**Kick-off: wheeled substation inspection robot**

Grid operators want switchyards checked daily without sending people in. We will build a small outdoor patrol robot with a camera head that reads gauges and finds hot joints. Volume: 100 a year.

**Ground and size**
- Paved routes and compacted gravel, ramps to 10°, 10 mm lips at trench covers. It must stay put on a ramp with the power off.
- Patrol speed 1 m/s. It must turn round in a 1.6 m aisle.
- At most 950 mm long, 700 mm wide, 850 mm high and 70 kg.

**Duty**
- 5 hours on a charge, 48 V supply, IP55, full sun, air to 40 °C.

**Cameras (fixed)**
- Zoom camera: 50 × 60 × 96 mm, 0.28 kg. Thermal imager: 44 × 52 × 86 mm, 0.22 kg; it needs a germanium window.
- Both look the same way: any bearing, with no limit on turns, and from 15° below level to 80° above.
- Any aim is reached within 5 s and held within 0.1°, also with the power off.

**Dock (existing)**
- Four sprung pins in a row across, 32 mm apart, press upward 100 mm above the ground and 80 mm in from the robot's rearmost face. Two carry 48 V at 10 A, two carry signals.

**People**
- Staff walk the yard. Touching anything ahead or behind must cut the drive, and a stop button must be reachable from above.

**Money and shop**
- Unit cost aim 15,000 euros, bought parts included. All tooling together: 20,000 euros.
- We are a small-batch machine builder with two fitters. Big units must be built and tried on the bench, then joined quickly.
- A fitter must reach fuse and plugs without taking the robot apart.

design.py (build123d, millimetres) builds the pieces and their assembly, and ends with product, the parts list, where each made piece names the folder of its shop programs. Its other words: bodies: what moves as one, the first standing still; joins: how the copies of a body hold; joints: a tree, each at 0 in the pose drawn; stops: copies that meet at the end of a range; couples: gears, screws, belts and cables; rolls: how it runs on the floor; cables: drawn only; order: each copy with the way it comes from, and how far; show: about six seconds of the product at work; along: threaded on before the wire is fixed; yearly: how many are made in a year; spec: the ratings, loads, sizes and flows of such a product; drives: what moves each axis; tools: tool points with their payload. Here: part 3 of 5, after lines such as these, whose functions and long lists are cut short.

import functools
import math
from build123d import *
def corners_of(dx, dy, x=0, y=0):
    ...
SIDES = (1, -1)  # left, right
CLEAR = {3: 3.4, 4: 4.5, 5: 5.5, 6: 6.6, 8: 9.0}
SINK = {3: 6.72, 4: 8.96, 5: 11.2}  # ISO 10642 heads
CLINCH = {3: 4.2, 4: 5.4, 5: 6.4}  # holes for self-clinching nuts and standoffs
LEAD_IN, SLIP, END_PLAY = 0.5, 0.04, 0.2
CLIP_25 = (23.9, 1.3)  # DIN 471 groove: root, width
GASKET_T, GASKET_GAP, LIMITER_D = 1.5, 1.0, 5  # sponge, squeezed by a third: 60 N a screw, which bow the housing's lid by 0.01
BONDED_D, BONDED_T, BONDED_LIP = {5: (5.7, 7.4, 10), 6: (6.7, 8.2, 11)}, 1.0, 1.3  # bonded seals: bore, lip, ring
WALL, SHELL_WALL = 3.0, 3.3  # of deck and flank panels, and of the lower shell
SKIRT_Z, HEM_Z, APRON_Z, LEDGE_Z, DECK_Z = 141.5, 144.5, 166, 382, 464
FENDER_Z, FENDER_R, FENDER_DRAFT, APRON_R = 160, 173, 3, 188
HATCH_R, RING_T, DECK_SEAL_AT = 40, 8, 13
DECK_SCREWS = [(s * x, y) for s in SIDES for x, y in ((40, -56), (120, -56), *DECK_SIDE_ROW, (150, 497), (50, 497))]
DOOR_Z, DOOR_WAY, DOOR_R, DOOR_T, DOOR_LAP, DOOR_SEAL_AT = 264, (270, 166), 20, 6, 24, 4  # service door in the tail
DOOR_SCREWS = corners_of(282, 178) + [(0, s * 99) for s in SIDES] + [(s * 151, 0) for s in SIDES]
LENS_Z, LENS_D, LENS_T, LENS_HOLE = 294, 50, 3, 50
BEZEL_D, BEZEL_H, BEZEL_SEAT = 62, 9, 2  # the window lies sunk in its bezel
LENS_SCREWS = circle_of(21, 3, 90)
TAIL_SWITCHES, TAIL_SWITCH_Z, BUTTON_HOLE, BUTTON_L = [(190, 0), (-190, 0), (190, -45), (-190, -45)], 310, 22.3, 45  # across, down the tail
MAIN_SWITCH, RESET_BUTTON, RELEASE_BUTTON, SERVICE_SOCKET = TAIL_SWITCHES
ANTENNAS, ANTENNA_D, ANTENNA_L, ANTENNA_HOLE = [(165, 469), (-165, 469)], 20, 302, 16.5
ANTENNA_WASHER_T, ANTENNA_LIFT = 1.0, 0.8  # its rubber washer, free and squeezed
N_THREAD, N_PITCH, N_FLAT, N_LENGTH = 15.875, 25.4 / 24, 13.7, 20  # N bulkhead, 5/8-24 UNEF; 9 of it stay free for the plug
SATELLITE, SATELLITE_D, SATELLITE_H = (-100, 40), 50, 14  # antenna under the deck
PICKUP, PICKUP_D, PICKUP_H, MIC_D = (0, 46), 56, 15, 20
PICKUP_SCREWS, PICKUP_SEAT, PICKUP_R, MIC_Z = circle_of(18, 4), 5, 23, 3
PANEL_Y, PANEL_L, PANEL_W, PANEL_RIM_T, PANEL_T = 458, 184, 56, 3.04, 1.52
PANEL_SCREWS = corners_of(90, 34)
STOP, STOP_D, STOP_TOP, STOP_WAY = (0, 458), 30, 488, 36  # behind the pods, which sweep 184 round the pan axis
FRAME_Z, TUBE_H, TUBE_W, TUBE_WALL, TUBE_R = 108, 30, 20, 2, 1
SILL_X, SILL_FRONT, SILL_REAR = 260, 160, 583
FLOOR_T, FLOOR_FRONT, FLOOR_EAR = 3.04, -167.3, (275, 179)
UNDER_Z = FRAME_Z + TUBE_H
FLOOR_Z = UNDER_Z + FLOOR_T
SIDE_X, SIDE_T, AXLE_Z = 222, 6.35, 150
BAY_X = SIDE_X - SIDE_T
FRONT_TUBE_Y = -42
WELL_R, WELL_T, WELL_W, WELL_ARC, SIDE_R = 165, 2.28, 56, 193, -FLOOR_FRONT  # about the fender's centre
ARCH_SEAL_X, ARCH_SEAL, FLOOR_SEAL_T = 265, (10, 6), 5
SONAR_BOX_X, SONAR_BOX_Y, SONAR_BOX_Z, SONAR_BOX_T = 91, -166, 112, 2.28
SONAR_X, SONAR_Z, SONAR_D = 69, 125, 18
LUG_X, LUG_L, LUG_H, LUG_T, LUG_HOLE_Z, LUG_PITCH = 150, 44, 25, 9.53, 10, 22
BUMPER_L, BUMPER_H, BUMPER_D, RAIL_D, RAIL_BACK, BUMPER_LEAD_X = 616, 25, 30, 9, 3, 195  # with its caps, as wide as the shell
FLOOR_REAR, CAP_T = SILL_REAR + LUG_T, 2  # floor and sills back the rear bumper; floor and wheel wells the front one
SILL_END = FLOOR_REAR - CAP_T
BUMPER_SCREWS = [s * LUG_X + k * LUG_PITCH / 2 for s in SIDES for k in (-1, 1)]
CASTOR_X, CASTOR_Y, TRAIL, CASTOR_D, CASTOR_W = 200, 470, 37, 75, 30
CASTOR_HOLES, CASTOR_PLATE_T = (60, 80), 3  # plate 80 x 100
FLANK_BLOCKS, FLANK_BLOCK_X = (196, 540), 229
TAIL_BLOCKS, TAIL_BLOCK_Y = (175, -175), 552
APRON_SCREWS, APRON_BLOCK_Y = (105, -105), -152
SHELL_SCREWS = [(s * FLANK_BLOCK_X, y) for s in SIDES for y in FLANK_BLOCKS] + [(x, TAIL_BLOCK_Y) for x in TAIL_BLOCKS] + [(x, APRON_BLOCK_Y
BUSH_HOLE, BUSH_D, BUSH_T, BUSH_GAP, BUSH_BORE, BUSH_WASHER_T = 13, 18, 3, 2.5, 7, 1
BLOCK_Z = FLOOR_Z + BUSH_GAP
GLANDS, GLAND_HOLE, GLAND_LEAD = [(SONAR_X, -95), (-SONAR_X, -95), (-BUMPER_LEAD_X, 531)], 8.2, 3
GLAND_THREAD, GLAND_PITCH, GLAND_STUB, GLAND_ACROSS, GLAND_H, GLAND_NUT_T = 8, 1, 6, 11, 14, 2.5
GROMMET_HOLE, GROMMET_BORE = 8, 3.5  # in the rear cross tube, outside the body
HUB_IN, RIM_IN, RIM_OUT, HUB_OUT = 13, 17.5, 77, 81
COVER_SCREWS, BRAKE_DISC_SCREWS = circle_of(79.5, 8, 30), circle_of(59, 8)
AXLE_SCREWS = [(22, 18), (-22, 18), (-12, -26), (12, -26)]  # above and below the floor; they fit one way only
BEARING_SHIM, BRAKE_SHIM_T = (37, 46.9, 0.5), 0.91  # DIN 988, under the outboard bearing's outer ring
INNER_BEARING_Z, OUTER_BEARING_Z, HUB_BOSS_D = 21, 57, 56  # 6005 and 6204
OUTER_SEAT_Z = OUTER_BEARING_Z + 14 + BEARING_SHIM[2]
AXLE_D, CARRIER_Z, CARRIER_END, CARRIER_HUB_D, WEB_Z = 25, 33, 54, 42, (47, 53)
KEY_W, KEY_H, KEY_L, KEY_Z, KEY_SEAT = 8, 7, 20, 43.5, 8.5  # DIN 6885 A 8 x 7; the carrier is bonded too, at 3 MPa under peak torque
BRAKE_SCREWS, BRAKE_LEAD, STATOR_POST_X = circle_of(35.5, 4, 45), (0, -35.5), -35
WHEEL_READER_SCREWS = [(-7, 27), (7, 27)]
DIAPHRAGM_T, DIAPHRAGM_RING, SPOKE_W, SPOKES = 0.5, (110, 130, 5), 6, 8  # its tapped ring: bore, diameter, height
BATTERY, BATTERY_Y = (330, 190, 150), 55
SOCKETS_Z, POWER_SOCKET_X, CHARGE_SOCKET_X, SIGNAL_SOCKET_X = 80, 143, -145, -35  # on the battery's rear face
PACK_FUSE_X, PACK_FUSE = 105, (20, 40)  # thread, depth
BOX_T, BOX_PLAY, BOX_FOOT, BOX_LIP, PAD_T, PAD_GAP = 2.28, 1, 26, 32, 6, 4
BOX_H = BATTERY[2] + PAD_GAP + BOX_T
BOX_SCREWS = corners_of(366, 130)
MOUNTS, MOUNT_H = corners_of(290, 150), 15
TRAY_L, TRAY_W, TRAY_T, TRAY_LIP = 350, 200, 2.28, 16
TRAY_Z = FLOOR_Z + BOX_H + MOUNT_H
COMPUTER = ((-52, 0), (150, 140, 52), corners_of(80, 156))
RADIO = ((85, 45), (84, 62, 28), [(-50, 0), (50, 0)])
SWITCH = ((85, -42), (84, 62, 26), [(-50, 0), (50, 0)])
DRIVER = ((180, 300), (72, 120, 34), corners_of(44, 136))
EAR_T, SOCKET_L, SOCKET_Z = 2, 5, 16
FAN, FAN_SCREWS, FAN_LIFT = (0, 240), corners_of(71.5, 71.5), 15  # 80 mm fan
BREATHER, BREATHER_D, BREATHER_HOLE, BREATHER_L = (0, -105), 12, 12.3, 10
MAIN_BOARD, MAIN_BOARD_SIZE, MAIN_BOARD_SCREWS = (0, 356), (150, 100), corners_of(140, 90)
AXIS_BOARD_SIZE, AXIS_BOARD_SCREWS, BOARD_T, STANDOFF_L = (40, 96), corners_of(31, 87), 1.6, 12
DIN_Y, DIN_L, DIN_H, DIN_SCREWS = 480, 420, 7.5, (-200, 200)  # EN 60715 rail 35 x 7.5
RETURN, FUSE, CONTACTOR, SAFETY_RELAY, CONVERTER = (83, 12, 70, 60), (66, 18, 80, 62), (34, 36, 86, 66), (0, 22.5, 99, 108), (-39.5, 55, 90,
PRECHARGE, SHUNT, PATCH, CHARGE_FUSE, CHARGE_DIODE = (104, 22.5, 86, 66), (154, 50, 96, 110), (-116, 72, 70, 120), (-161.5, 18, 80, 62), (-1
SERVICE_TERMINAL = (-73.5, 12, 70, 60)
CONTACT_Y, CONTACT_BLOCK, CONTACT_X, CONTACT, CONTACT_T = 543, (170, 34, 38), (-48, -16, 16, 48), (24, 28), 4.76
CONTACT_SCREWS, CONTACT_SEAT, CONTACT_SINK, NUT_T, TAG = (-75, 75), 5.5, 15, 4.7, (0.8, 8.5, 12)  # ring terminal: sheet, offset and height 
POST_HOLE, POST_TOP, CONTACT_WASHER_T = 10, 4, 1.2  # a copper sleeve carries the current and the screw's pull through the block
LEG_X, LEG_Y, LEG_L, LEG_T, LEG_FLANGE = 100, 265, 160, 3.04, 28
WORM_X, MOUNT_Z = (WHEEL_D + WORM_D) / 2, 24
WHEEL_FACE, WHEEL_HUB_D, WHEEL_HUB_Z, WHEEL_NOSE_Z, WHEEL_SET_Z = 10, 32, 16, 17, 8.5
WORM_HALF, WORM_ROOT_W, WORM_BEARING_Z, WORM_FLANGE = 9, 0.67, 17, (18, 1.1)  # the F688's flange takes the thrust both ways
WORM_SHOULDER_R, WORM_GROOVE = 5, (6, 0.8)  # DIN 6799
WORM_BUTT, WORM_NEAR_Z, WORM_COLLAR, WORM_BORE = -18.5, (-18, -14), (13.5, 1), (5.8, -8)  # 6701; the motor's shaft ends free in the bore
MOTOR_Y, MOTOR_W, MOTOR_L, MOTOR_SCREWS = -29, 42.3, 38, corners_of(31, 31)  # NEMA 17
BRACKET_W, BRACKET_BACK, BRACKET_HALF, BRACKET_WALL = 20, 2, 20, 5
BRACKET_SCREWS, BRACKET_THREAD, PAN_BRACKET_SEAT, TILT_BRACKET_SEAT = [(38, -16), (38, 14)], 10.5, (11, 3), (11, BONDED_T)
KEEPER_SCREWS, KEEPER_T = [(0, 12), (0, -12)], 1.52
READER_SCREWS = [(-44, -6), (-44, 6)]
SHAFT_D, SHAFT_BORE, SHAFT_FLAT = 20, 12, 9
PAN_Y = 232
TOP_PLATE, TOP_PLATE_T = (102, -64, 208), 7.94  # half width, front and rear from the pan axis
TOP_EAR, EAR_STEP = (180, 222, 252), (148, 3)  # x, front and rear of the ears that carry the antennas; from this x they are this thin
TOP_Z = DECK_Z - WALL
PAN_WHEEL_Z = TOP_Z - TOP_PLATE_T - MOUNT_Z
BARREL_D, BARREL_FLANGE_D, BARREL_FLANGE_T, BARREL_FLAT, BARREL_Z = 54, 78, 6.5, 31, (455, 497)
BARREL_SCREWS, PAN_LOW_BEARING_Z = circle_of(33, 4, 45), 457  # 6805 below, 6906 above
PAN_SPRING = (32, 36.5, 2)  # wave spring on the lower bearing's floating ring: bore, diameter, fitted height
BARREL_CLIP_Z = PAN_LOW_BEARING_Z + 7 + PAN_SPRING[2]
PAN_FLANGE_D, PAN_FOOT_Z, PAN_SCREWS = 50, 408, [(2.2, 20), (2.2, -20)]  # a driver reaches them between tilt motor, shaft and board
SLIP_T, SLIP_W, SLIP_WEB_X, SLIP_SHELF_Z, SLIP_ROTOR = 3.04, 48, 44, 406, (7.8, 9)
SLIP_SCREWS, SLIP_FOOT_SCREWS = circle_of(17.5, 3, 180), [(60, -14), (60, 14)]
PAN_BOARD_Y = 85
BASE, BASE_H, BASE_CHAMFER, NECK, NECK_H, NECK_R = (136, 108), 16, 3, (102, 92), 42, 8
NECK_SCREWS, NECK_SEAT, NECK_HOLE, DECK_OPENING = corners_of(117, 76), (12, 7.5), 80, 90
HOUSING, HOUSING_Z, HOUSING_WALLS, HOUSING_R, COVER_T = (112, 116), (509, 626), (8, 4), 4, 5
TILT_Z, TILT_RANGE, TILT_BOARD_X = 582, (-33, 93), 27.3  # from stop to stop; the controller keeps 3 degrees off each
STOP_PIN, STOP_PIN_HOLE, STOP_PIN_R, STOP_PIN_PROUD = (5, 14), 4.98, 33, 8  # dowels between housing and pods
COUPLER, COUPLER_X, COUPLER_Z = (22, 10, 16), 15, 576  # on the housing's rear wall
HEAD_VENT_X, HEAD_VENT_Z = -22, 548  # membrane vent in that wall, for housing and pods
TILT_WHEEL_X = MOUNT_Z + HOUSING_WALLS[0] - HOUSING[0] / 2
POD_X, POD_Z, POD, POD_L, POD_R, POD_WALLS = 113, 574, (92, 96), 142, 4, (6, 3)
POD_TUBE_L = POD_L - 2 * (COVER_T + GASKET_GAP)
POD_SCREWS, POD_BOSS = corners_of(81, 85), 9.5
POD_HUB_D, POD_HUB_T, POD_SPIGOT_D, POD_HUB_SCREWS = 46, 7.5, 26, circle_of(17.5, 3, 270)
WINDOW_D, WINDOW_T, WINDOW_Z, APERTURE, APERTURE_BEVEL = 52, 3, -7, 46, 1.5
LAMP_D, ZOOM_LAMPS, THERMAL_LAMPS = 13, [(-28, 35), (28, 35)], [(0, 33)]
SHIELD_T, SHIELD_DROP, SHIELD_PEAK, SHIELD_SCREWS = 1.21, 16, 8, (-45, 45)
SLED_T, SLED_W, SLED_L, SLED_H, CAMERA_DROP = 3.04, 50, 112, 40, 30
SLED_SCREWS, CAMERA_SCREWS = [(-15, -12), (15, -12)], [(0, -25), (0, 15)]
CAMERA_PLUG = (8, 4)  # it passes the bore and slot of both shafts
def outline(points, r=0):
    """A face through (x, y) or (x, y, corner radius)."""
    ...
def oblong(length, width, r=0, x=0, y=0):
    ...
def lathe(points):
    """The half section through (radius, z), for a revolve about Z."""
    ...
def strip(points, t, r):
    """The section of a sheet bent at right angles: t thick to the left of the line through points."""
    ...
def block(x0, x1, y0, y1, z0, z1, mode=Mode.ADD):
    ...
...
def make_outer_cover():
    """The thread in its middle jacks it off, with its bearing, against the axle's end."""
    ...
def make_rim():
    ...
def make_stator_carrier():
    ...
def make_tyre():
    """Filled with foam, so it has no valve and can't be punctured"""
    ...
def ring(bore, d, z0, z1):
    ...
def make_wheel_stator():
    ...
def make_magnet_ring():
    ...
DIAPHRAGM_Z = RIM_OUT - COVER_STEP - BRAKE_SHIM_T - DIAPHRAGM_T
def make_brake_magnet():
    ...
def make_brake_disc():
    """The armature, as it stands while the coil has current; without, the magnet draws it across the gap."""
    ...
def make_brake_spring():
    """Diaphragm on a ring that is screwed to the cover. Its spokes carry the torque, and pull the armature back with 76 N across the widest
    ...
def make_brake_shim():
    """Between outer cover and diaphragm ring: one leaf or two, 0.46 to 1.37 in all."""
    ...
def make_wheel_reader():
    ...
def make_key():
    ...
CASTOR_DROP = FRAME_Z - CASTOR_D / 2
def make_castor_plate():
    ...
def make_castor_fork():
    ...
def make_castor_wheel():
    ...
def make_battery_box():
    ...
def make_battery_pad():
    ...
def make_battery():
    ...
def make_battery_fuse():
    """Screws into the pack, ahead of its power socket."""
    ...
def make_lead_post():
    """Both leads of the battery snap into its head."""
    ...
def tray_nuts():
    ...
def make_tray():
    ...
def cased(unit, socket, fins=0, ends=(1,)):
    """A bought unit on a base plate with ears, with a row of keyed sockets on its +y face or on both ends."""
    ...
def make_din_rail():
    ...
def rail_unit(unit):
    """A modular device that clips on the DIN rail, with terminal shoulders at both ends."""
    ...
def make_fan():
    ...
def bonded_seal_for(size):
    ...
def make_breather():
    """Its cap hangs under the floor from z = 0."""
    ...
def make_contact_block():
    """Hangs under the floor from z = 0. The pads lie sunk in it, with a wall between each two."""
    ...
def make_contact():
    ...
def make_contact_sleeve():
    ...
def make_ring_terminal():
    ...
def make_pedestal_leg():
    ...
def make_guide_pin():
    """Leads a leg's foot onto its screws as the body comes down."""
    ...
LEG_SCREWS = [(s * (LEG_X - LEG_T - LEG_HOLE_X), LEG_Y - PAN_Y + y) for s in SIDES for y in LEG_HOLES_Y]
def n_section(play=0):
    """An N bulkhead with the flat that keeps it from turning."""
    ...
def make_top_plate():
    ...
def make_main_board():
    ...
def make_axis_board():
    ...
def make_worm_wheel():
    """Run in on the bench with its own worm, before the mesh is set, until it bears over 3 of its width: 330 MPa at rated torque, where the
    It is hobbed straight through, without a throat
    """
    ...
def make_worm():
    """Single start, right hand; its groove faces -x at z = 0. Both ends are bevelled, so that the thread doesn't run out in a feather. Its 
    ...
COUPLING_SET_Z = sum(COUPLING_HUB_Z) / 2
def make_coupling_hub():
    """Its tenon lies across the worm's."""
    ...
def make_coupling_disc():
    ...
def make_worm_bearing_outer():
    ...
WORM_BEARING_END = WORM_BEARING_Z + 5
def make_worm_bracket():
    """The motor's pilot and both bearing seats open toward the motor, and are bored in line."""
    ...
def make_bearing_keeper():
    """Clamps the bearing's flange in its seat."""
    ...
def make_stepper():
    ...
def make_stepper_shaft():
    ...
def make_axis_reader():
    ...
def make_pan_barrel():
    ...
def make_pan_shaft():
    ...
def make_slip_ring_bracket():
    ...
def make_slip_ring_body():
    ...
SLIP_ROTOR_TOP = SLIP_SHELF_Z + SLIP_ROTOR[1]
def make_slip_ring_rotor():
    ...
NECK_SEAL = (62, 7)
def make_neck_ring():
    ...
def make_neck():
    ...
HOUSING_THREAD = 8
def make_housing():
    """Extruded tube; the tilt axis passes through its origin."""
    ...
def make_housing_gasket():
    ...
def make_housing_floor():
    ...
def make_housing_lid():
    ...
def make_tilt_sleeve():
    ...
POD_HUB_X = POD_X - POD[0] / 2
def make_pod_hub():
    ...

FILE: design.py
def pod_room():
    """Inside of the pod's section: the thick wall at -x, a screw boss in each corner."""
    x0, x1, y = POD_WALLS[0] - POD[0] / 2, POD[0] / 2 - POD_WALLS[1], POD[1] / 2 - POD_WALLS[1]
    bx, by = POD[0] / 2 - POD_BOSS, POD[1] / 2 - POD_BOSS
    half = [(x0, by, 1), (-bx, by, 2), (-bx, y, 1), (bx, y, 1), (bx, by, 3), (x1, by, 1)]
    return outline(half + [(u, -v, r) for u, v, r in half[::-1]])


POD_AXIS_Y = TILT_Z - POD_Z


def make_pod_tube():
    """Extruded along z; +y is up."""
    end, wall = POD_TUBE_L / 2, POD_WALLS[0]
    side = Plane((-POD[0] / 2, POD_AXIS_Y, 0), x_dir=(0, 0, 1), z_dir=(-1, 0, 0))
    with BuildPart() as p:
        extrude(oblong(*POD, POD_R), end, both=True)
        extrude(pod_room(), end, both=True, mode=Mode.SUBTRACT)
        for face in (up(end), down(-end)):
            tapped(face, POD_SCREWS, 3, HOUSING_THREAD)
        holes(side, [(0, 0)], POD_SPIGOT_D, wall)
        holes(side, POD_HUB_SCREWS, 4, wall)
        holes(side, [(STOP_PIN_R, 0)], STOP_PIN_HOLE, wall)
        boss(3, -POD[1] / 2, POD_WALLS[1] - POD[1] / 2, [(0, z) for z in SHIELD_SCREWS], Plane.XZ, Mode.SUBTRACT)
    return p.part


def make_pod_gasket():
    half = [(POD[0] / 2 - 3, POD[1] / 2 - POD_BOSS), (POD[0] / 2 - POD_BOSS, POD[1] / 2 - POD_BOSS, 3), (POD[0] / 2 - POD_BOSS, POD[1] / 2 - 3)]
    half += [(-u, *rest) for u, *rest in half[::-1]]
    with BuildPart() as p:
        extrude(oblong(POD[0] - 0.4, POD[1] - 0.4, POD_R), GASKET_T)
        extrude(outline(half + [(u, -v, *rest) for u, v, *rest in half[::-1]]), GASKET_T, mode=Mode.SUBTRACT)
        holes(up(GASKET_T), POD_SCREWS, LIMITER_D - 0.15, GASKET_T)
    return p.part


POD_EDGE = 1.5


def pod_plate():
    with BuildPart() as p:
        extrude(oblong(*POD, POD_R), COVER_T)
        chamfer(p.edges().group_by(Axis.Z)[-1], POD_EDGE)
        countersunk(up(COVER_T), POD_SCREWS, 3, COVER_T)
    return p.part


def pod_face(lamps):
    with BuildPart() as p:
        add(pod_plate())
        holes(down(0), flipped([(0, WINDOW_Z)]), WINDOW_D + 0.3, WINDOW_T)
        with Locations((0, WINDOW_Z, COVER_T)):
            CounterSinkHole(APERTURE / 2, APERTURE / 2 + APERTURE_BEVEL, COVER_T, 90)
        holes(up(COVER_T), lamps, LAMP_D, COVER_T)
    return p.part


def make_zoom_face():
    return pod_face(ZOOM_LAMPS)


def make_thermal_face():
    return pod_face(THERMAL_LAMPS)


def make_pod_back():
    with BuildPart() as p:
        add(pod_plate())
        countersunk(up(COVER_T), SLED_SCREWS, 3, COVER_T)
    return p.part


def make_sun_shield():
    """Lies on z = 0, its peak toward -y."""
    x = POD[0] / 2 + 0.2
    with BuildPart() as p:
        section_ = strip([(-x, -SHIELD_DROP), (-x, 0), (x, 0), (x, -SHIELD_DROP)], SHIELD_T, POD_R)
        extrude(Plane.XZ.offset(-POD_L / 2) * section_, POD_L + SHIELD_PEAK)
        fillet(p.edges().filter_by(Axis.X).group_by(Axis.Z)[0], 4)
        holes(up(SHIELD_T), [(0, y) for y in SHIELD_SCREWS], CLEAR[3], SHIELD_T)
    return p.part


SLED_BACK = POD_L / 2 - COVER_T
SLED_Z = WINDOW_Z - CAMERA_DROP - SLED_T


def make_camera_sled():
    """In the pod's frame: +y rearward, +z up."""
    with BuildPart() as p:
        extrude(Plane.YZ * strip([(SLED_BACK - SLED_L, SLED_Z), (SLED_BACK, SLED_Z), (SLED_BACK, SLED_Z + SLED_H)], SLED_T, SLED_T + 1), SLED_W / 2, both=True)
        holes(up(SLED_Z + SLED_T), CAMERA_SCREWS, CLEAR[3], SLED_T)
        boss(3, -SLED_BACK, SLED_T - SLED_BACK, SLED_SCREWS, Plane.XZ, Mode.SUBTRACT)
    return p.part


def camera(width, above, length, lens_d, lens_l):
    """A camera block on z = 0, looking toward -y from just behind the window."""
    front = COVER_T + 2 - POD_L / 2
    with BuildPart() as p:
        block(-width / 2, width / 2, front + lens_l, front + lens_l + length, 0, CAMERA_DROP + above)
        boss(lens_d, -front - lens_l, -front, [(0, CAMERA_DROP)], Plane.XZ)
        block(-CAMERA_PLUG[0] / 2, CAMERA_PLUG[0] / 2, front + lens_l + length, front + lens_l + length + 4, 39, 39 + CAMERA_PLUG[1])  # keyed socket
        holes(down(0), flipped(CAMERA_SCREWS), 3, 6)
    return p.part


def make_camera_coupler():
    """Takes the plugs of the slip ring's camera leads from below, and those of the pods' from above."""
    with BuildPart() as p:
        extrude(oblong(*COUPLER[:2], 1), COUPLER[2])
    return p.part


def make_lamp():
    with BuildPart() as p:
        boss(LAMP_D - 0.1, 0, COVER_T)
        boss(LAMP_D + 1.5, -12, 0)
    return p.part


def disc(d, t):
    with BuildPart() as p:
        boss(d, 0, t)
    return p.part


# ---- Fittings


def make_nose_camera():
    with BuildPart() as p:
        boss(BEZEL_D - 2, -3, 0)
        boss(31, 0, 4.5)
        extrude(up(-3) * oblong(26, 26, 3), -32)
        holes(up(0), LENS_SCREWS, CLEAR[3], 3)
    return p.part


def make_microphone():
    with BuildPart() as p:
        boss(MIC_D, 0, PICKUP_H + 1)
        fillet(p.edges().group_by(Axis.Z)[-1], 3)
    return p.part


def make_antenna():
    with BuildPart() as p:
        boss(ANTENNA_D, 0, ANTENNA_L - 20)
        boss(ANTENNA_D + 1.5, ANTENNA_L - 20, ANTENNA_L)
        fillet(p.edges().group_by(Axis.Z)[-1], 3)
        extrude(n_section(), N_LENGTH, dir=(0, 0, -1))
    return p.part


def button_body():
    """Threaded barrel and contacts of a 22 mm button; both pass the panel's hole."""
    with BuildPart() as p:
        boss(22, -22, 0)
        block(-6, 6, -9, 9, -BUTTON_L, -22)
    return p.part


def make_stop_button():
    top = STOP_TOP - DECK_Z - PANEL_RIM_T - PANEL_T
    with BuildPart() as p:
        add(button_body())
        revolve(lathe([(0, 0), (12.5, 0), (12.5, 3), (10.5, 4), (10.5, 11), (STOP_D / 2, top - 5), (STOP_D / 2, top, 2), (0, top)]))
    return p.part


def push_button():
    with BuildPart() as p:
        add(button_body())
        boss(29, 0, 4)
        boss(20, 4, 7)
    return p.part


def make_service_socket():
    with BuildPart() as p:
        add(button_body())
        boss(29, 0, 4)
        boss(26, 4, 14)  # screw cap
    return p.part


def make_main_switch():
    """Stands behind the panel; its neck and knob pass the hole."""
    with BuildPart() as p:
        boss(36, -16, 0)
        block(-11, 11, -9, 9, -42, -16)
        boss(22, 0, 9)
        block(-3.5, 3.5, -10, 10, 9, 20)
    return p.part


def make_sonar():
    with BuildPart() as p:
        boss(SONAR_D, -26, 0)
        boss(SONAR_D + 4, 0, 2.5)
        holes(up(2.5), [(0, 0)], SONAR_D - 3, 0.8)
    return p.part


def make_cable_gland():
    """Its O-ring lies on z = 0, and its insert is drawn shut on the lead."""
    with BuildPart() as p:
        boss(GLAND_THREAD, -GLAND_STUB, 5)
        add([nut(GLAND_THREAD - 1, GLAND_ACROSS, 3), Pos(Z=5) * nut(GLAND_THREAD - 1, GLAND_ACROSS, 6)])
        boss(GLAND_ACROSS - 1, 5, GLAND_H)
        fillet(p.edges().group_by(Axis.Z)[-1], 2)
        holes(up(GLAND_H), [(0, 0)], GLAND_LEAD, 7)
        holes(up(GLAND_H - 7), [(0, 0)], 5, GLAND_H + GLAND_STUB)
    return p.part


def make_cable_bush():
    """Lines the rear rail's tapped hole."""
    with BuildPart() as p:
        boss(GLAND_THREAD, -GLAND_STUB, 0)
        add(nut(GLAND_THREAD - 1, GLAND_ACROSS, GLAND_NUT_T))
        holes(up(GLAND_NUT_T), [(0, 0)], 5, GLAND_NUT_T + GLAND_STUB)
    return p.part


def make_tube_grommet():
    """Its flange lies on z = 0."""
    r, bore, wall = GROMMET_HOLE / 2, GROMMET_BORE / 2, TUBE_WALL
    with BuildPart() as p:
        revolve(lathe([(bore + 1, -wall - 1.5), (r, -wall - 1.5), (r + 0.7, -wall), (r, -wall), (r, 0), (r + 2.5, 0), (r + 2, 2), (bore + 0.5, 2), (bore, 0)]))
    return p.part


def make_tube_cap():
    with BuildPart() as p:
        extrude(oblong(TUBE_W, TUBE_H, TUBE_R), CAP_T)
        extrude(oblong(TUBE_W - 2 * TUBE_WALL, TUBE_H - 2 * TUBE_WALL, 1), -10)
    return p.part


def make_rubber_mount():
    with BuildPart() as p:
        boss(15, 0, MOUNT_H)
        for face in (up(MOUNT_H), down(0)):
            holes(face, [(0, 0)], 4, 6.5)
    return p.part


# ---- Standard parts


def screw(d, length, head, key, floor):
    """head: its half section from the shank outward and back to the axis; a hexagon socket down to `floor`."""
    c = min(0.12 * d, 0.6)
    with BuildPart() as p:
        revolve(lathe([(0, -length), (d / 2 - c, -length), (d / 2, c - length), *head]))
        with BuildSketch(up(floor)):
            RegularPolygon(key / 2, 6, major_radius=False)
        extrude(amount=d + 1, mode=Mode.SUBTRACT)
    return p.part


@functools.cache
def cap_screw(d, length):  # ISO 4762
    r, key = {3: (2.75, 2.5), 4: (3.5, 3), 5: (4.25, 4), 6: (5, 5), 8: (6.5, 6)}[d]
    return screw(d, length, [(d / 2, 0), (r, 0), (r, 0.9 * d), (r - 0.1 * d, d), (0, d)], key, 0.45 * d)


@functools.cache
def button_screw(d, length):  # ISO 7380
    r, key, h = {3: 2.85, 4: 3.8, 5: 4.75}[d], {3: 2, 4: 2.5, 5: 3}[d], 0.55 * d
    return screw(d, length, [(d / 2, 0), (r, 0), (r, 0.15 * h), (0.9 * r, 0.4 * h), (0.7 * r, 0.75 * h), (0.41 * r, h), (0, h)], key, 0.3 * h)


@functools.cache
def flat_screw(d, length):  # ISO 10642
    r = SINK[d] / 2
    return screw(d, length, [(d / 2, d / 2 - r), (r, 0), (0, 0)], {3: 2, 4: 2.5, 5: 3}[d], -0.44 * d)


def hex_screw(d, length):  # ISO 4017
    across, height = {5: (8, 3.5)}[d]
    with BuildPart() as p:
        revolve(lathe([(0, -length), (d / 2 - 0.6, -length), (d / 2, 0.6 - length), (d / 2, 0), (0, 0)]))
        with BuildSketch():
            RegularPolygon(across / 2, 6, major_radius=False)
        extrude(amount=height)
    return p.part


@functools.cache
def set_screw(d, length):  # ISO 4026
    return screw(d, length, [(d / 2, 0), (0, 0)], d / 2, -0.39 * length)


def nut(d, across, height):
    with BuildPart() as p:
        with BuildSketch():
            RegularPolygon(across / 2, 6, major_radius=False)
            Circle(d / 2, mode=Mode.SUBTRACT)
        extrude(amount=height)
    return p.part


@functools.cache
def clinch_nut(d):
    with BuildPart() as p:
        boss({4: 7.9, 5: 8.7}[d], 0, 2)
        boss(CLINCH[d], -0.9, 0)
        holes(up(2), [(0, 0)], d, 3)
    return p.part


def bearing(bore, d, width):
    """Inner and outer ring."""
    race = bore + 0.32 * (d - bore)
    return ring(bore, race, 0, width), ring(race + 0.1, d, 0, width)


def lip_seal(bore, d, width):
    r = bore / 2
    with BuildPart() as p:
        revolve(lathe([(r, 0), (r + 1.5, 0), (r + 1.5, width - 1.5), (d / 2 - 1.2, width - 1.5), (d / 2 - 1.2, 0), (d / 2, 0), (d / 2, width), (r + 0.6, width), (r, 1)]))
    return p.part


def circlip(bore, d, t, gap, lugs=None):
    """lugs: the diameter to which they reach, outward or inward."""
    with BuildPart() as p:
        add(ring(bore, d, 0, t))
        if lugs:
            width, r = abs(lugs - (bore + d) / 2) / 2 + (d - bore) / 8, lugs / 2
            middle = r - math.copysign(width / 2, lugs - d)
            boss(width, 0, t, [(math.sqrt(middle**2 - y**2), y) for s in SIDES for y in [s * (gap + width - 1) / 2]])
        block(0, d, -gap / 2, gap / 2, 0, t, Mode.SUBTRACT)
    return p.part


def make_stop_pin():  # ISO 2338
    with BuildPart() as p:
        boss(STOP_PIN[0], 0, STOP_PIN[1])
        chamfer(p.edges().filter_by(GeomType.CIRCLE), 0.3)
    return p.part


# ---- Places


def facing(origin, z_dir, x_dir):
    return Plane(origin, x_dir=x_dir, z_dir=z_dir).location


def spread(places, points, z=0, flip=False):
    """Each of points at height z on each of places; flip turns the copy over."""
    places = places if isinstance(places, list) else [places]
    return [place * Pos(x, y, z) * Rot(180 * flip, 0, 0) for place in places for x, y in points]


def lifted(places, z, flip=False):
    return spread(places, [(0, 0)], z, flip)


FLOOR, UNDER, DECK = Pos(Z=FLOOR_Z), Pos(Z=UNDER_Z), Pos(Z=DECK_Z)
HUBS = [facing((s * SIDE_X, 0, AXLE_Z), (s, 0, 0), (0, s, 0)) for s in SIDES]
ARCH = facing((0, 0, FENDER_Z), (1, 0, 0), (0, 1, 0)) * Rot(Z=(180 - WELL_ARC) / 2)
CASTORS = [Pos(s * CASTOR_X, CASTOR_Y, FRAME_Z) for s in SIDES]
BUMPER_Z = (FLOOR_Z + LUG_HOLE_Z, FLOOR_Z - LUG_HOLE_Z)
BUMPERS = [facing((0, FLOOR_FRONT, BUMPER_Z[0]), (0, -1, 0), (1, 0, 0)), facing((0, FLOOR_REAR, BUMPER_Z[1]), (0, 1, 0), (1, 0, 0))]
BOX, TRAY = Pos(0, BATTERY_Y, FLOOR_Z), Pos(0, BATTERY_Y, TRAY_Z)
LEGS = [Pos(s * LEG_X, LEG_Y, FLOOR_Z) * Rot(Z=90 - 90 * s) for s in SIDES]
CONTACTS = Pos(0, CONTACT_Y, UNDER_Z)
CONTACT_FACE = CONTACT_SEAT - CONTACT_BLOCK[2] - CONTACT_T
PAN, TOP = Pos(Y=PAN_Y), Pos(0, PAN_Y, TOP_Z)
DRIVES = [facing((0, PAN_Y, PAN_WHEEL_Z), (0, 0, 1), (0, -1, 0)), facing((TILT_WHEEL_X, PAN_Y, TILT_Z), (-1, 0, 0), (0, -1, 0))]  # pan, tilt
WORMS = [drive * facing((WORM_X, 0, 0), (0, 1, 0), (1, 0, 0)) for drive in DRIVES]
MAIN_BOARD_AT = Pos(*MAIN_BOARD, UNDER_Z + STANDOFF_L)
AXIS_BOARDS = [TOP * Pos(0, PAN_BOARD_Y, -STANDOFF_L) * Rot(0, 0, 90) * Rot(0, 180, 0), Pos(TILT_BOARD_X, PAN_Y, HOUSING_Z[0] + STANDOFF_L)]
SLEEVES = [facing((s * HOUSING[0] / 2, PAN_Y, TILT_Z), (s, 0, 0), (0, s, 0)) for s in SIDES]
POD_HUBS = [facing((s * POD_HUB_X, PAN_Y, TILT_Z), (s, 0, 0), (0, s, 0)) for s in SIDES]
PODS = [Pos(s * POD_X, PAN_Y, POD_Z) for s in SIDES]
POD_FACES = [pod * facing((0, -SLED_BACK, 0), (0, -1, 0), (1, 0, 0)) for pod in PODS]
POD_BACKS = [pod * facing((0, SLED_BACK, 0), (0, 1, 0), (-1, 0, 0)) for pod in PODS]
PANEL, LEDGE, DOOR = Pos(0, PANEL_Y, DECK_Z + PANEL_RIM_T), Pos(Z=LEDGE_Z), DOOR_FACE.location
SONARS = [facing((s * SONAR_X, SONAR_BOX_Y, SONAR_Z), (0, -1, 0), (1, 0, 0)) for s in SIDES]
STUDS = spread(CONTACTS, [(x, 0) for x in CONTACT_X])
BLOCKS, TAIL = Pos(Z=BLOCK_Z), TAIL_FACE.location
BRACKET_SEATS = [MOUNT_Z + TOP_PLATE_T - PAN_BRACKET_SEAT[1], MOUNT_Z + HOUSING_WALLS[0] - TILT_BRACKET_SEAT[1]]
RAIL_LEADS = spread(BUMPERS, [(-BUMPER_LEAD_X, 0)], flip=True)
VENTS = [UNDER * Pos(*BREATHER), facing((HEAD_VENT_X, PAN_Y + HOUSING[1] / 2, HEAD_VENT_Z), (0, -1, 0), (1, 0, 0))]  # body, head
SQUEEZE = (GASKET_T - GASKET_GAP) / 2
TOWARD_X, TOWARD_Y = Rot(0, 90, 0), Rot(-90, 0, 0)

if __name__ == "__main__":
    sill, cross_tube, side_plate, well, lug, tube_cap = make_sill(), make_cross_tube(), make_side_plate(), make_wheel_well(), make_bumper_lug(), make_tube_cap()
    rail, edge, sonar, gland, flank_block, tail_block = make_bumper_rail(), make_safety_edge(), make_sonar(), make_cable_gland(), make_flank_block(), make_tail_block()
    axle, inner_cover, outer_cover, rim, carrier, tyre = make_axle(), make_inner_cover(), make_outer_cover(), make_rim(), make_stator_carrier(), make_tyre()
    stator, magnets, brake, brake_disc, wheel_reader, key, brake_spring = make_wheel_stator(), make_magnet_ring(), make_brake_magnet(), make_brake_disc(), make_wheel_reader(), make_key(), make_brake_spring()
    castor_plate, castor_fork, castor_wheel, contact, leg = make_castor_plate(), make_castor_fork(), make_castor_wheel(), make_contact(), make_pedestal_leg()
    worm, worm_wheel, bracket, stepper, stepper_shaft, reader = make_worm(), make_worm_wheel(), make_worm_bracket(), make_stepper(), make_stepper_shaft(), make_axis_reader()
    axis_board, housing_gasket, sleeve, pod_hub, pod_tube, pod_gasket = make_axis_board(), make_housing_gasket(), make_tilt_sleeve(), make_pod_hub(), make_pod_tube(), make_pod_gasket()
    pod_back, shield, sled, lamp, antenna, ring_nut, mount = make_pod_back(), make_sun_shield(), make_camera_sled(), make_lamp(), make_antenna(), ring(22, 29, 0, 4), make_rubber_mount()
    b6005, b6204, b6906, b6805, b6804, b688 = bearing(25, 47, 12), bearing(20, 47, 14), bearing(30, 47, 9), bearing(25, 37, 7), bearing(20, 32, 7), bearing(8, 16, 5)
    wheel_seal, tilt_seal, clip_25, worm_clip = lip_seal(28, 40, 7), lip_seal(20, 28, 4), circlip(CLIP_25[0], 30, 1.2, 3, 32.7), circlip(WORM_GROOVE[0], 12, 0.7, 5.3)
    wheel_code, axis_code = ring(HUB_BOSS_D + SLIP, 66, CARRIER_Z - 6, CARRIER_Z), ring(WHEEL_HUB_D + SLIP, 40, 11.5, 15.5)
    standoff, insert, m3_nut, m5_nut, antenna_nut = ring(3, CLINCH[3], 0, STANDOFF_L), ring(5, 6, -8, 0), nut(3, 5.5, 2.4), nut(5, 8, NUT_T), nut(N_THREAD, 21, 4)

    driver, apron_block, arch_seal, fan_spacer, tube_grommet = cased(DRIVER, 34, 9, SIDES), make_apron_block(), make_arch_seal(), ring(CLEAR[4], 8, 0, FAN_LIFT), make_tube_grommet()
    sonar_nut, tag, keeper, small_insert = ring(SONAR_D, 24, 0, 4), make_ring_terminal(), make_bearing_keeper(), ring(4, 5, -6, 0)
    limiter, antenna_washer, bonded_seal = ring(3.2, LIMITER_D, 0, GASKET_GAP), ring(16, ANTENNA_D, 0, ANTENNA_WASHER_T), bonded_seal_for(5)
    bush, bush_sleeve, guide_pin, neck_washer, stop_pin = make_shell_bush(), make_shell_sleeve(), make_guide_pin(), bonded_seal_for(6), make_stop_pin()
    contact_sleeve, contact_washer = make_contact_sleeve(), ring(5.3, 11, 0, CONTACT_WASHER_T)
    gland_nut, edge_cap, lead_post, breather, breather_nut = nut(GLAND_THREAD, GLAND_ACROSS, GLAND_NUT_T), make_edge_cap(), make_lead_post(), make_breather(), nut(BREATHER_D, 17, 5)
    bearing_shim, brake_shim, tilt_bracket_screw = ring(*BEARING_SHIM[:2], 0, BEARING_SHIM[2]), make_brake_shim(), hex_screw(5, 16)
    coupling_hub, coupling_disc, b6701, flanged_ring = make_coupling_hub(), make_coupling_disc(), bearing(12, 18, 4), make_worm_bearing_outer()
    assembly = Compound(children=[
        UNDER * make_floor(),  # Floor-1
        *[Pos(s * (SILL_X - TUBE_W / 2), (SILL_FRONT + SILL_END) / 2, FRAME_Z) * Rot(Z=90) * sill for s in SIDES],  # Sill
        *[Pos(0, y, FRAME_Z) * cross_tube for y in (SILL_FRONT + TUBE_W / 2, SILL_REAR - TUBE_W / 2)],  # Cross tube
        Pos(0, FRONT_TUBE_Y, FRAME_Z) * make_front_tube(),  # Front tube-1
        *[facing((x, 0, AXLE_Z), (1, 0, 0), (0, 1, 0)) * side_plate for x in (BAY_X, -SIDE_X)],  # Side plate
        *[ARCH * Pos(Z=x) * well for x in (SIDE_X, -SIDE_X - WELL_W)],  # Wheel well
        *[ARCH * Pos(Z=x) * arch_seal for x in (ARCH_SEAL_X, -ARCH_SEAL_X - ARCH_SEAL[0])],  # Arch seal
        Pos(0, CASTOR_Y, FRAME_Z) * make_castor_beam(),  # Castor beam-1
        Pos(0, SONAR_BOX_Y, SONAR_BOX_Z) * make_sonar_box(),  # Sonar box-1
        *[at * lug for at in spread(BUMPERS, [(LUG_X, 0), (-LUG_X, 0)], -LUG_T)],  # Bumper lug
        *[facing((s * (SILL_X - TUBE_W / 2), y, FRAME_Z + TUBE_H / 2), (0, way, 0), (1, 0, 0)) * tube_cap for y, way in ((SILL_FRONT, -1), (SILL_END, 1)) for s in SIDES],  # Tube cap
        *[at * clinch_nut(5) for at in spread(UNDER, floor_nuts()[5], flip=True) + spread(FLOOR, [(x, CONTACT_Y) for x in CONTACT_SCREWS])],  # Floor nut M5
        *[at * clinch_nut(4) for at in spread(UNDER, floor_nuts()[4], flip=True)],  # Floor nut M4
        *[at * gland for at in spread(FLOOR, GLANDS) + RAIL_LEADS[:1]],  # Cable gland
        *[at * gland_nut for at in spread(UNDER, GLANDS, flip=True)],  # Gland nut
        RAIL_LEADS[1] * make_cable_bush(),  # Cable bush-1
        *[Pos(CROSS_TUBE_WAY[0], y, FRAME_Z + CROSS_TUBE_WAY[1]) * Rot(X=turn) * tube_grommet for y, turn in ((SILL_REAR - TUBE_W, 90), (SILL_REAR, -90))],  # Tube grommet
        *[at * rail for at in BUMPERS],  # Bumper rail
        *[at * button_screw(5, 12) for at in spread(BUMPERS, [(x, 0) for x in BUMPER_SCREWS], RAIL_BACK)],  # Bumper screw
        *[at * edge for at in BUMPERS],  # Safety edge
        *[at * Rot(Z=90 - 90 * s) * Pos(BUMPER_L / 2) * edge_cap for at in BUMPERS for s in SIDES],  # Edge cap
        *[at * sonar for at in SONARS],  # Sonar
        *[at * sonar_nut for at in lifted(SONARS, -SONAR_BOX_T, True)],  # Sonar nut
        FLOOR * make_floor_seal(),  # Floor seal-1
        *[at * breather for at in VENTS],  # Breather
        *[at * Pos(Z=wall) * breather_nut for at, wall in zip(VENTS, (FLOOR_T, HOUSING_WALLS[1]))],  # Breather nut
        *[at * guide_pin for at in spread(FLOOR, GUIDE_PINS)],  # Guide pin
        *[at * lead_post for at in spread(FLOOR, LEAD_POSTS)],  # Lead post

        *[at * axle for at in HUBS],  # Axle
        *[at * cap_screw(8, 16) for at in spread(HUBS, AXLE_SCREWS, -SIDE_T, True)],  # Axle screw
        *[at * inner_cover for at in HUBS],  # Inner cover
        *[at * wheel_seal for at in lifted(HUBS, HUB_IN + 7, True)],  # Wheel seal
        *[at * b6005[0] for at in lifted(HUBS, INNER_BEARING_Z)],  # Inboard bearing inner
        *[at * b6005[1] for at in lifted(HUBS, INNER_BEARING_Z)],  # Inboard bearing outer
        *[at * wheel_code for at in HUBS],  # Wheel code ring
        *[at * Pos(KEY_SEAT, 0, KEY_Z) * key for at in HUBS],  # Key
        *[at * carrier for at in HUBS],  # Stator carrier
        *[at * stator for at in HUBS],  # Wheel stator
        *[at * brake for at in HUBS],  # Brake magnet
        *[at * cap_screw(4, 12) for at in spread(HUBS, BRAKE_SCREWS, WEB_Z[0], True)],  # Brake screw
        *[at * wheel_reader for at in HUBS],  # Wheel encoder head
        *[at * cap_screw(3, 8) for at in spread(HUBS, WHEEL_READER_SCREWS, WEB_Z[0] - 3, True)],  # Wheel encoder screw
        *[at * b6204[0] for at in lifted(HUBS, OUTER_BEARING_Z)],  # Outboard bearing inner
        *[at * b6204[1] for at in lifted(HUBS, OUTER_BEARING_Z)],  # Outboard bearing outer
        *[at * clip_25 for at in lifted(HUBS, CARRIER_END)],  # Axle circlip
        *[at * bearing_shim for at in lifted(HUBS, OUTER_SEAT_Z - BEARING_SHIM[2])],  # Bearing shim
        *[at * rim for at in HUBS],  # Rim
        *[at * magnets for at in HUBS],  # Magnet ring
        *[at * tyre for at in HUBS],  # Tyre
        *[at * outer_cover for at in HUBS],  # Outer cover
        *[at * brake_disc for at in HUBS],  # Brake disc
        *[at * brake_spring for at in HUBS],  # Brake spring
        *[at * brake_shim for at in lifted(HUBS, DIAPHRAGM_Z + DIAPHRAGM_T)],  # Brake shim
        *[at * flat_screw(4, 14) for at in spread(HUBS, COVER_SCREWS, HUB_IN, True) + spread(HUBS, COVER_SCREWS, HUB_OUT)],  # Cover screw
        *[at * flat_screw(4, 12) for at in spread(HUBS, BRAKE_DISC_SCREWS, HUB_OUT)],  # Brake disc screw
        *[at * button_screw(5, 5) for at in lifted(HUBS, HUB_OUT - 2)],  # Hub plug

        *[at * castor_plate for at in CASTORS],  # Castor plate
        *[at * castor_fork for at in CASTORS],  # Castor fork
        *[at * Pos(0, TRAIL, -CASTOR_DROP) * TOWARD_X * castor_wheel for at in CASTORS],  # Castor wheel
        *[at * cap_screw(8, 14) for at in spread(CASTORS, corners_of(*CASTOR_HOLES), -CASTOR_PLATE_T, True)],  # Castor screw

        CONTACTS * make_contact_block(),  # Contact block-1
        *[at * contact for at in lifted(STUDS, CONTACT_FACE + CONTACT_T, True)],  # Contact
        *[at * flat_screw(5, 50) for at in lifted(STUDS, CONTACT_FACE, True)],  # Contact screw
        *[at * contact_sleeve for at in STUDS],  # Contact sleeve
        *[at * tag for at in lifted(STUDS, POST_TOP)],  # Ring terminal
        *[at * contact_washer for at in lifted(STUDS, POST_TOP + TAG[0])],  # Contact washer
        *[at * m5_nut for at in lifted(STUDS, POST_TOP + TAG[0] + CONTACT_WASHER_T)],  # Contact nut
        *[at * cap_screw(5, 30) for at in spread(CONTACTS, [(x, 0) for x in CONTACT_SCREWS], CONTACT_SINK - CONTACT_BLOCK[2], True)],  # Contact block screw
        *[at * fan_spacer for at in spread(FLOOR, shifted(FAN_SCREWS, *FAN))],  # Fan spacer
        FLOOR * Pos(*FAN, FAN_LIFT) * make_fan(),  # Fan-1
        *[at * cap_screw(4, 45) for at in spread(FLOOR, shifted(FAN_SCREWS, *FAN), FAN_LIFT + 25)],  # Fan screw
        *[FLOOR * Pos(s * DRIVER[0][0], DRIVER[0][1]) * driver for s in SIDES],  # Servo driver
        *[at * button_screw(4, 8) for at in spread(FLOOR, unit_screws(DRIVER) + unit_screws(DRIVER, -1), EAR_T)],  # Driver screw
        FLOOR * Pos(Y=DIN_Y) * make_din_rail(),  # DIN rail-1
        *[at * button_screw(4, 8) for at in spread(FLOOR, [(x, DIN_Y) for x in DIN_SCREWS], 1)],  # Rail screw
        FLOOR * Pos(RETURN[0], DIN_Y) * rail_unit(RETURN),  # Return terminal-1
        FLOOR * Pos(FUSE[0], DIN_Y) * rail_unit(FUSE),  # Fuse holder-1
        FLOOR * Pos(CONTACTOR[0], DIN_Y) * rail_unit(CONTACTOR),  # Contactor-1
        FLOOR * Pos(SAFETY_RELAY[0], DIN_Y) * rail_unit(SAFETY_RELAY),  # Safety relay-1
        FLOOR * Pos(CONVERTER[0], DIN_Y) * rail_unit(CONVERTER),  # Converter-1
        FLOOR * Pos(PRECHARGE[0], DIN_Y) * rail_unit(PRECHARGE),  # Precharge relay-1
        FLOOR * Pos(SHUNT[0], DIN_Y) * rail_unit(SHUNT),  # Shunt regulator-1
        FLOOR * Pos(PATCH[0], DIN_Y) * rail_unit(PATCH),  # Patch module-1
        FLOOR * Pos(SERVICE_TERMINAL[0], DIN_Y) * rail_unit(SERVICE_TERMINAL),  # Service terminal-1
        FLOOR * Pos(CHARGE_FUSE[0], DIN_Y) * rail_unit(CHARGE_FUSE),  # Charge fuse holder-1
        FLOOR * Pos(CHARGE_DIODE[0], DIN_Y) * rail_unit(CHARGE_DIODE),  # Charge diode-1
        *[at * standoff for at in lifted(spread([MAIN_BOARD_AT], MAIN_BOARD_SCREWS) + spread(AXIS_BOARDS, AXIS_BOARD_SCREWS), -STANDOFF_L)],  # Standoff
        MAIN_BOARD_AT * make_main_board(),  # Main board-1
        *[at * axis_board for at in AXIS_BOARDS],  # Axis board
        *[at * cap_screw(3, 6) for at in spread(MAIN_BOARD_AT, MAIN_BOARD_SCREWS, BOARD_T) + spread(AXIS_BOARDS, AXIS_BOARD_SCREWS, BOARD_T)],  # Board screw

        BOX * make_battery(),  # Battery-1
        BOX * Pos(PACK_FUSE_X, BATTERY[1] / 2, SOCKETS_Z) * TOWARD_Y * make_battery_fuse(),  # Battery fuse-1
        BOX * Pos(Z=BATTERY[2] + (PAD_GAP - PAD_T) / 2) * make_battery_pad(),  # Battery pad-1
        BOX * make_battery_box(),  # Battery box-1
        *[at * cap_screw(5, 10) for at in spread(BOX, BOX_SCREWS, BOX_T) + spread(UNDER, LEG_FEET, -BONDED_T, True)],  # Foot screw
        *[at * mount for at in spread(BOX, MOUNTS, BOX_H)],  # Rubber mount
        *[at * button_screw(4, 8) for at in spread(BOX, MOUNTS, BOX_H - BOX_T, True) + spread(TRAY, MOUNTS, TRAY_T)],  # Mount screw
        TRAY * make_tray(),  # Tray-1
        *[at * clinch_nut(4) for at in spread(TRAY, tray_nuts(), flip=True)],  # Tray nut
        TRAY * Pos(*COMPUTER[0], TRAY_T) * cased(COMPUTER, 66, 18),  # Computer-1
        TRAY * Pos(*RADIO[0], TRAY_T) * cased(RADIO, 66),  # Radio-1
        TRAY * Pos(*SWITCH[0], TRAY_T) * Rot(Z=180) * cased(SWITCH, 70),  # Ethernet switch-1
        *[at * button_screw(4, 8) for at in spread(TRAY, tray_nuts(), TRAY_T + EAR_T)],  # Tray screw

        *[at * leg for at in LEGS],  # Pedestal leg
        *[at * clinch_nut(5) for at in spread(TOP, LEG_SCREWS, -TOP_PLATE_T - LEG_T, True) + spread(FLOOR, LEG_FEET, LEG_T)],  # Leg nut
        TOP * make_top_plate(),  # Top plate-1
        *[at * flat_screw(5, 16) for at in spread(TOP, LEG_SCREWS)],  # Top plate screw
        PAN * make_pan_barrel(),  # Pan barrel-1
        *[at * cap_screw(5, 14) for at in spread(TOP, BARREL_SCREWS, BARREL_FLANGE_T)],  # Barrel screw
        PAN * Pos(Z=PAN_LOW_BEARING_Z) * b6805[0],  # Lower pan bearing inner-1
        PAN * Pos(Z=PAN_LOW_BEARING_Z) * b6805[1],  # Lower pan bearing outer-1
        PAN * ring(*PAN_SPRING[:2], BARREL_CLIP_Z - PAN_SPRING[2], BARREL_CLIP_Z),  # Pan spring-1
        PAN * Pos(Z=BARREL_CLIP_Z) * circlip(31.8, 39, 1.5, 8, 28.2),  # Barrel circlip-1
        PAN * Pos(Z=BARREL_Z[1] - 9) * b6906[0],  # Upper pan bearing inner-1
        PAN * Pos(Z=BARREL_Z[1] - 9) * b6906[1],  # Upper pan bearing outer-1
        PAN * make_pan_shaft(),  # Pan shaft-1
        PAN * Pos(Z=PAN_LOW_BEARING_Z - 1.2) * clip_25,  # Pan circlip-1
        PAN * Pos(Z=SLIP_SHELF_Z) * make_slip_ring_bracket(),  # Slip ring bracket-1
        *[at * cap_screw(4, 10) for at in spread(TOP, SLIP_FOOT_SCREWS, -TOP_PLATE_T - SLIP_T, True)],  # Slip ring bracket screw
        PAN * Pos(Z=SLIP_SHELF_Z) * make_slip_ring_body(),  # Slip ring body-1
        PAN * Pos(Z=SLIP_SHELF_Z) * make_slip_ring_rotor(),  # Slip ring rotor-1
        *[at * cap_screw(3, 6) for at in spread(PAN, SLIP_SCREWS, SLIP_SHELF_Z - 2.5, True)],  # Slip ring screw
        PAN * ring(SLIP_ROTOR[0] - 0.3, SHAFT_BORE + 0.4, PAN_FOOT_Z, SLIP_ROTOR_TOP),  # Rotor bush-1

        *[at * worm_wheel for at in DRIVES],  # Worm wheel
        *[at * Pos(0, SHAFT_FLAT + 6, WHEEL_SET_Z) * TOWARD_Y * set_screw(5, 6) for at in DRIVES],  # Wheel set screw
        *[at * axis_code for at in DRIVES],  # Axis code ring
        *[at * reader for at in DRIVES],  # Axis encoder head
        *[at * flat_screw(4, 14) for at in spread(DRIVES[0], READER_SCREWS, MOUNT_Z + TOP_PLATE_T) + spread(DRIVES[1], READER_SCREWS, MOUNT_Z + HOUSING_WALLS[0])],  # Axis encoder screw
        *[at * bracket for at in DRIVES],  # Worm bracket
        *[at * button_screw(5, 14) for at in spread(DRIVES[0], BRACKET_SCREWS, BRACKET_SEATS[0])],  # Bracket screw
        *[at * tilt_bracket_screw for at in spread(DRIVES[1], BRACKET_SCREWS, BRACKET_SEATS[1] + BONDED_T)],  # Tilt bracket screw
        *[at * worm for at in WORMS],  # Worm
        *[at * coupling_hub for at in WORMS],  # Coupling hub
        *[at * coupling_disc for at in WORMS],  # Coupling disc
        *[at * Pos(6, 0, COUPLING_SET_Z) * TOWARD_X * set_screw(3, 4) for at in WORMS],  # Coupling set screw
        *[at * b6701[0] for at in lifted(WORMS, WORM_NEAR_Z[0])],  # Butt bearing inner
        *[at * b6701[1] for at in lifted(WORMS, WORM_NEAR_Z[0])],  # Butt bearing outer
        *[at * b688[0] for at in lifted(WORMS, WORM_BEARING_Z)],  # Worm bearing inner
        *[at * flanged_ring for at in lifted(WORMS, WORM_BEARING_Z)],  # Worm bearing outer
        *[at * worm_clip for at in lifted(WORMS, WORM_BEARING_END)],  # Worm clip
        *[at * keeper for at in lifted(WORMS, WORM_BEARING_END)],  # Bearing keeper
        *[at * button_screw(3, 6) for at in spread(WORMS, KEEPER_SCREWS, WORM_BEARING_END + KEEPER_T)],  # Keeper screw
        *[at * stepper for at in lifted(WORMS, MOTOR_Y)],  # Stepper
        *[at * stepper_shaft for at in lifted(WORMS, MOTOR_Y)],  # Stepper shaft
        *[at * cap_screw(3, 8) for at in spread(WORMS, MOTOR_SCREWS, MOTOR_Y + BRACKET_WALL)],  # Stepper screw

        make_lower_shell(),  # Lower shell-1
        FLANK_FACES[0].location * make_left_flank_panel(),  # Left flank panel-1
        FLANK_FACES[1].location * make_right_flank_panel(),  # Right flank panel-1
        *[BLOCKS * Pos(s * FLANK_BLOCK_X, y) * Rot(Z=90 - 90 * s) * flank_block for s in SIDES for y in FLANK_BLOCKS],  # Flank block
        *[BLOCKS * Pos(x, TAIL_BLOCK_Y) * Rot(Z=90) * tail_block for x in TAIL_BLOCKS],  # Tail block
        *[BLOCKS * Pos(x, APRON_BLOCK_Y) * Rot(Z=s * APRON_TURN - 90) * apron_block for s, x in zip(SIDES, APRON_SCREWS)],  # Apron block
        *[at * insert for at in spread(BLOCKS, SHELL_SCREWS, flip=True)],  # Shell insert
        *[at * bush for at in spread(FLOOR, SHELL_SCREWS) + spread(UNDER, SHELL_SCREWS, flip=True)],  # Shell bush
        *[at * bush_sleeve for at in spread(UNDER, SHELL_SCREWS, -BUSH_GAP)],  # Shell sleeve
        *[at * cap_screw(5, 16) for at in spread(UNDER, SHELL_SCREWS, -BUSH_GAP - BUSH_WASHER_T, True)],  # Shell screw
        *[at * bonded_seal for at in spread(UNDER, LEG_FEET, flip=True) + spread(DRIVES[1], BRACKET_SCREWS, BRACKET_SEATS[1])],  # Bonded seal
        NOSE_FACE.location * make_nose_bezel(),  # Nose bezel-1
        NOSE_FACE.location * Pos(Z=BEZEL_SEAT) * disc(LENS_D, LENS_T),  # Nose window-1
        NOSE_FACE.location * Pos(Z=-SHELL_WALL) * make_nose_camera(),  # Nose camera-1
        *[at * cap_screw(3, 8) for at in spread(NOSE_FACE.location, LENS_SCREWS, -SHELL_WALL - 3, True)],  # Nose screw
        TAIL * Pos(*MAIN_SWITCH, -SHELL_WALL) * make_main_switch(),  # Main switch-1
        TAIL * Pos(*RESET_BUTTON) * push_button(),  # Reset button-1
        TAIL * Pos(*RELEASE_BUTTON) * push_button(),  # Release button-1
        TAIL * Pos(*SERVICE_SOCKET) * make_service_socket(),  # Service socket-1
        *[at * ring_nut for at in spread(TAIL, [MAIN_SWITCH]) + spread(TAIL, TAIL_SWITCHES[1:], -SHELL_WALL, True)],  # Ring nut
        Pos(Z=BUMPER_Z[0] + BUMPER_H / 2) * make_apron_seal(),  # Apron seal-1
        DOOR * Pos(Z=-SHELL_WALL) * make_door_frame(),  # Door frame-1
        DOOR * make_door(),  # Door-1
        DOOR * sponge(door_way(), DOOR_SEAL_AT),  # Door seal-1
        *[at * flat_screw(4, 14) for at in spread(DOOR, DOOR_SCREWS, DOOR_T)],  # Door screw
        make_deck(),  # Deck-1
        LEDGE * make_deck_ring(),  # Deck ring-1
        LEDGE * sponge(hatch(), DECK_SEAL_AT),  # Deck seal-1
        *[at * small_insert for at in spread(DOOR, DOOR_SCREWS, -SHELL_WALL) + spread(LEDGE, DECK_SCREWS, flip=True)],  # Small insert
        *[at * button_screw(4, 10) for at in spread(LEDGE, DECK_SCREWS, -SHELL_WALL, True)],  # Deck screw
        *[at * antenna_washer for at in spread(DECK, ANTENNAS, (ANTENNA_LIFT - ANTENNA_WASHER_T) / 2)],  # Antenna washer
        *[at * antenna for at in spread(DECK, ANTENNAS, ANTENNA_LIFT)],  # Antenna
        *[at * antenna_nut for at in spread(DECK, ANTENNAS, -WALL - EAR_STEP[1], True)],  # Antenna nut
        DECK * Pos(*SATELLITE, -WALL - SATELLITE_H) * disc(SATELLITE_D, SATELLITE_H),  # Satellite antenna-1
        DECK * Pos(*PICKUP) * make_pickup_dome(),  # Pickup dome-1
        DECK * Pos(*PICKUP, MIC_Z) * make_microphone(),  # Microphone-1
        *[at * cap_screw(3, 12) for at in spread(DECK * Pos(*PICKUP), PICKUP_SCREWS, PICKUP_SEAT)],  # Pickup screw
        *[at * m3_nut for at in spread(DECK * Pos(*PICKUP), PICKUP_SCREWS, -WALL, True)],  # Pickup nut
        DECK * Pos(Y=PANEL_Y) * make_panel_rim(),  # Panel rim-1
        PANEL * make_rear_panel(),  # Rear panel-1
        *[at * button_screw(4, 16) for at in spread(PANEL, PANEL_SCREWS, PANEL_T)],  # Panel screw
        PANEL * Pos(STOP[0], STOP[1] - PANEL_Y, PANEL_T) * make_stop_button(),  # Stop button-1
        PANEL * Pos(STOP[0], STOP[1] - PANEL_Y) * Rot(X=180) * ring_nut,  # Ring nut-5
        DECK * PAN * make_neck(),  # Neck-1
        DECK * PAN * make_neck_ring(),  # Neck ring-1
        DECK * PAN * Pos(Z=NECK_H - NECK_SEAL[1]) * lip_seal(PAN_FLANGE_D, *NECK_SEAL),  # Pan seal-1
        *[at * neck_washer for at in spread(DECK * PAN, NECK_SCREWS, BASE_H - NECK_SEAT[1])],  # Neck washer
        *[at * cap_screw(6, 20) for at in spread(DECK * PAN, NECK_SCREWS, BASE_H - NECK_SEAT[1] + BONDED_T)],  # Neck screw

        PAN * Pos(Z=TILT_Z) * make_housing(),  # Housing-1
        PAN * Pos(Z=HOUSING_Z[0]) * make_housing_floor(),  # Housing floor-1
        PAN * Pos(Z=HOUSING_Z[1] - COVER_T) * make_housing_lid(),  # Housing lid-1
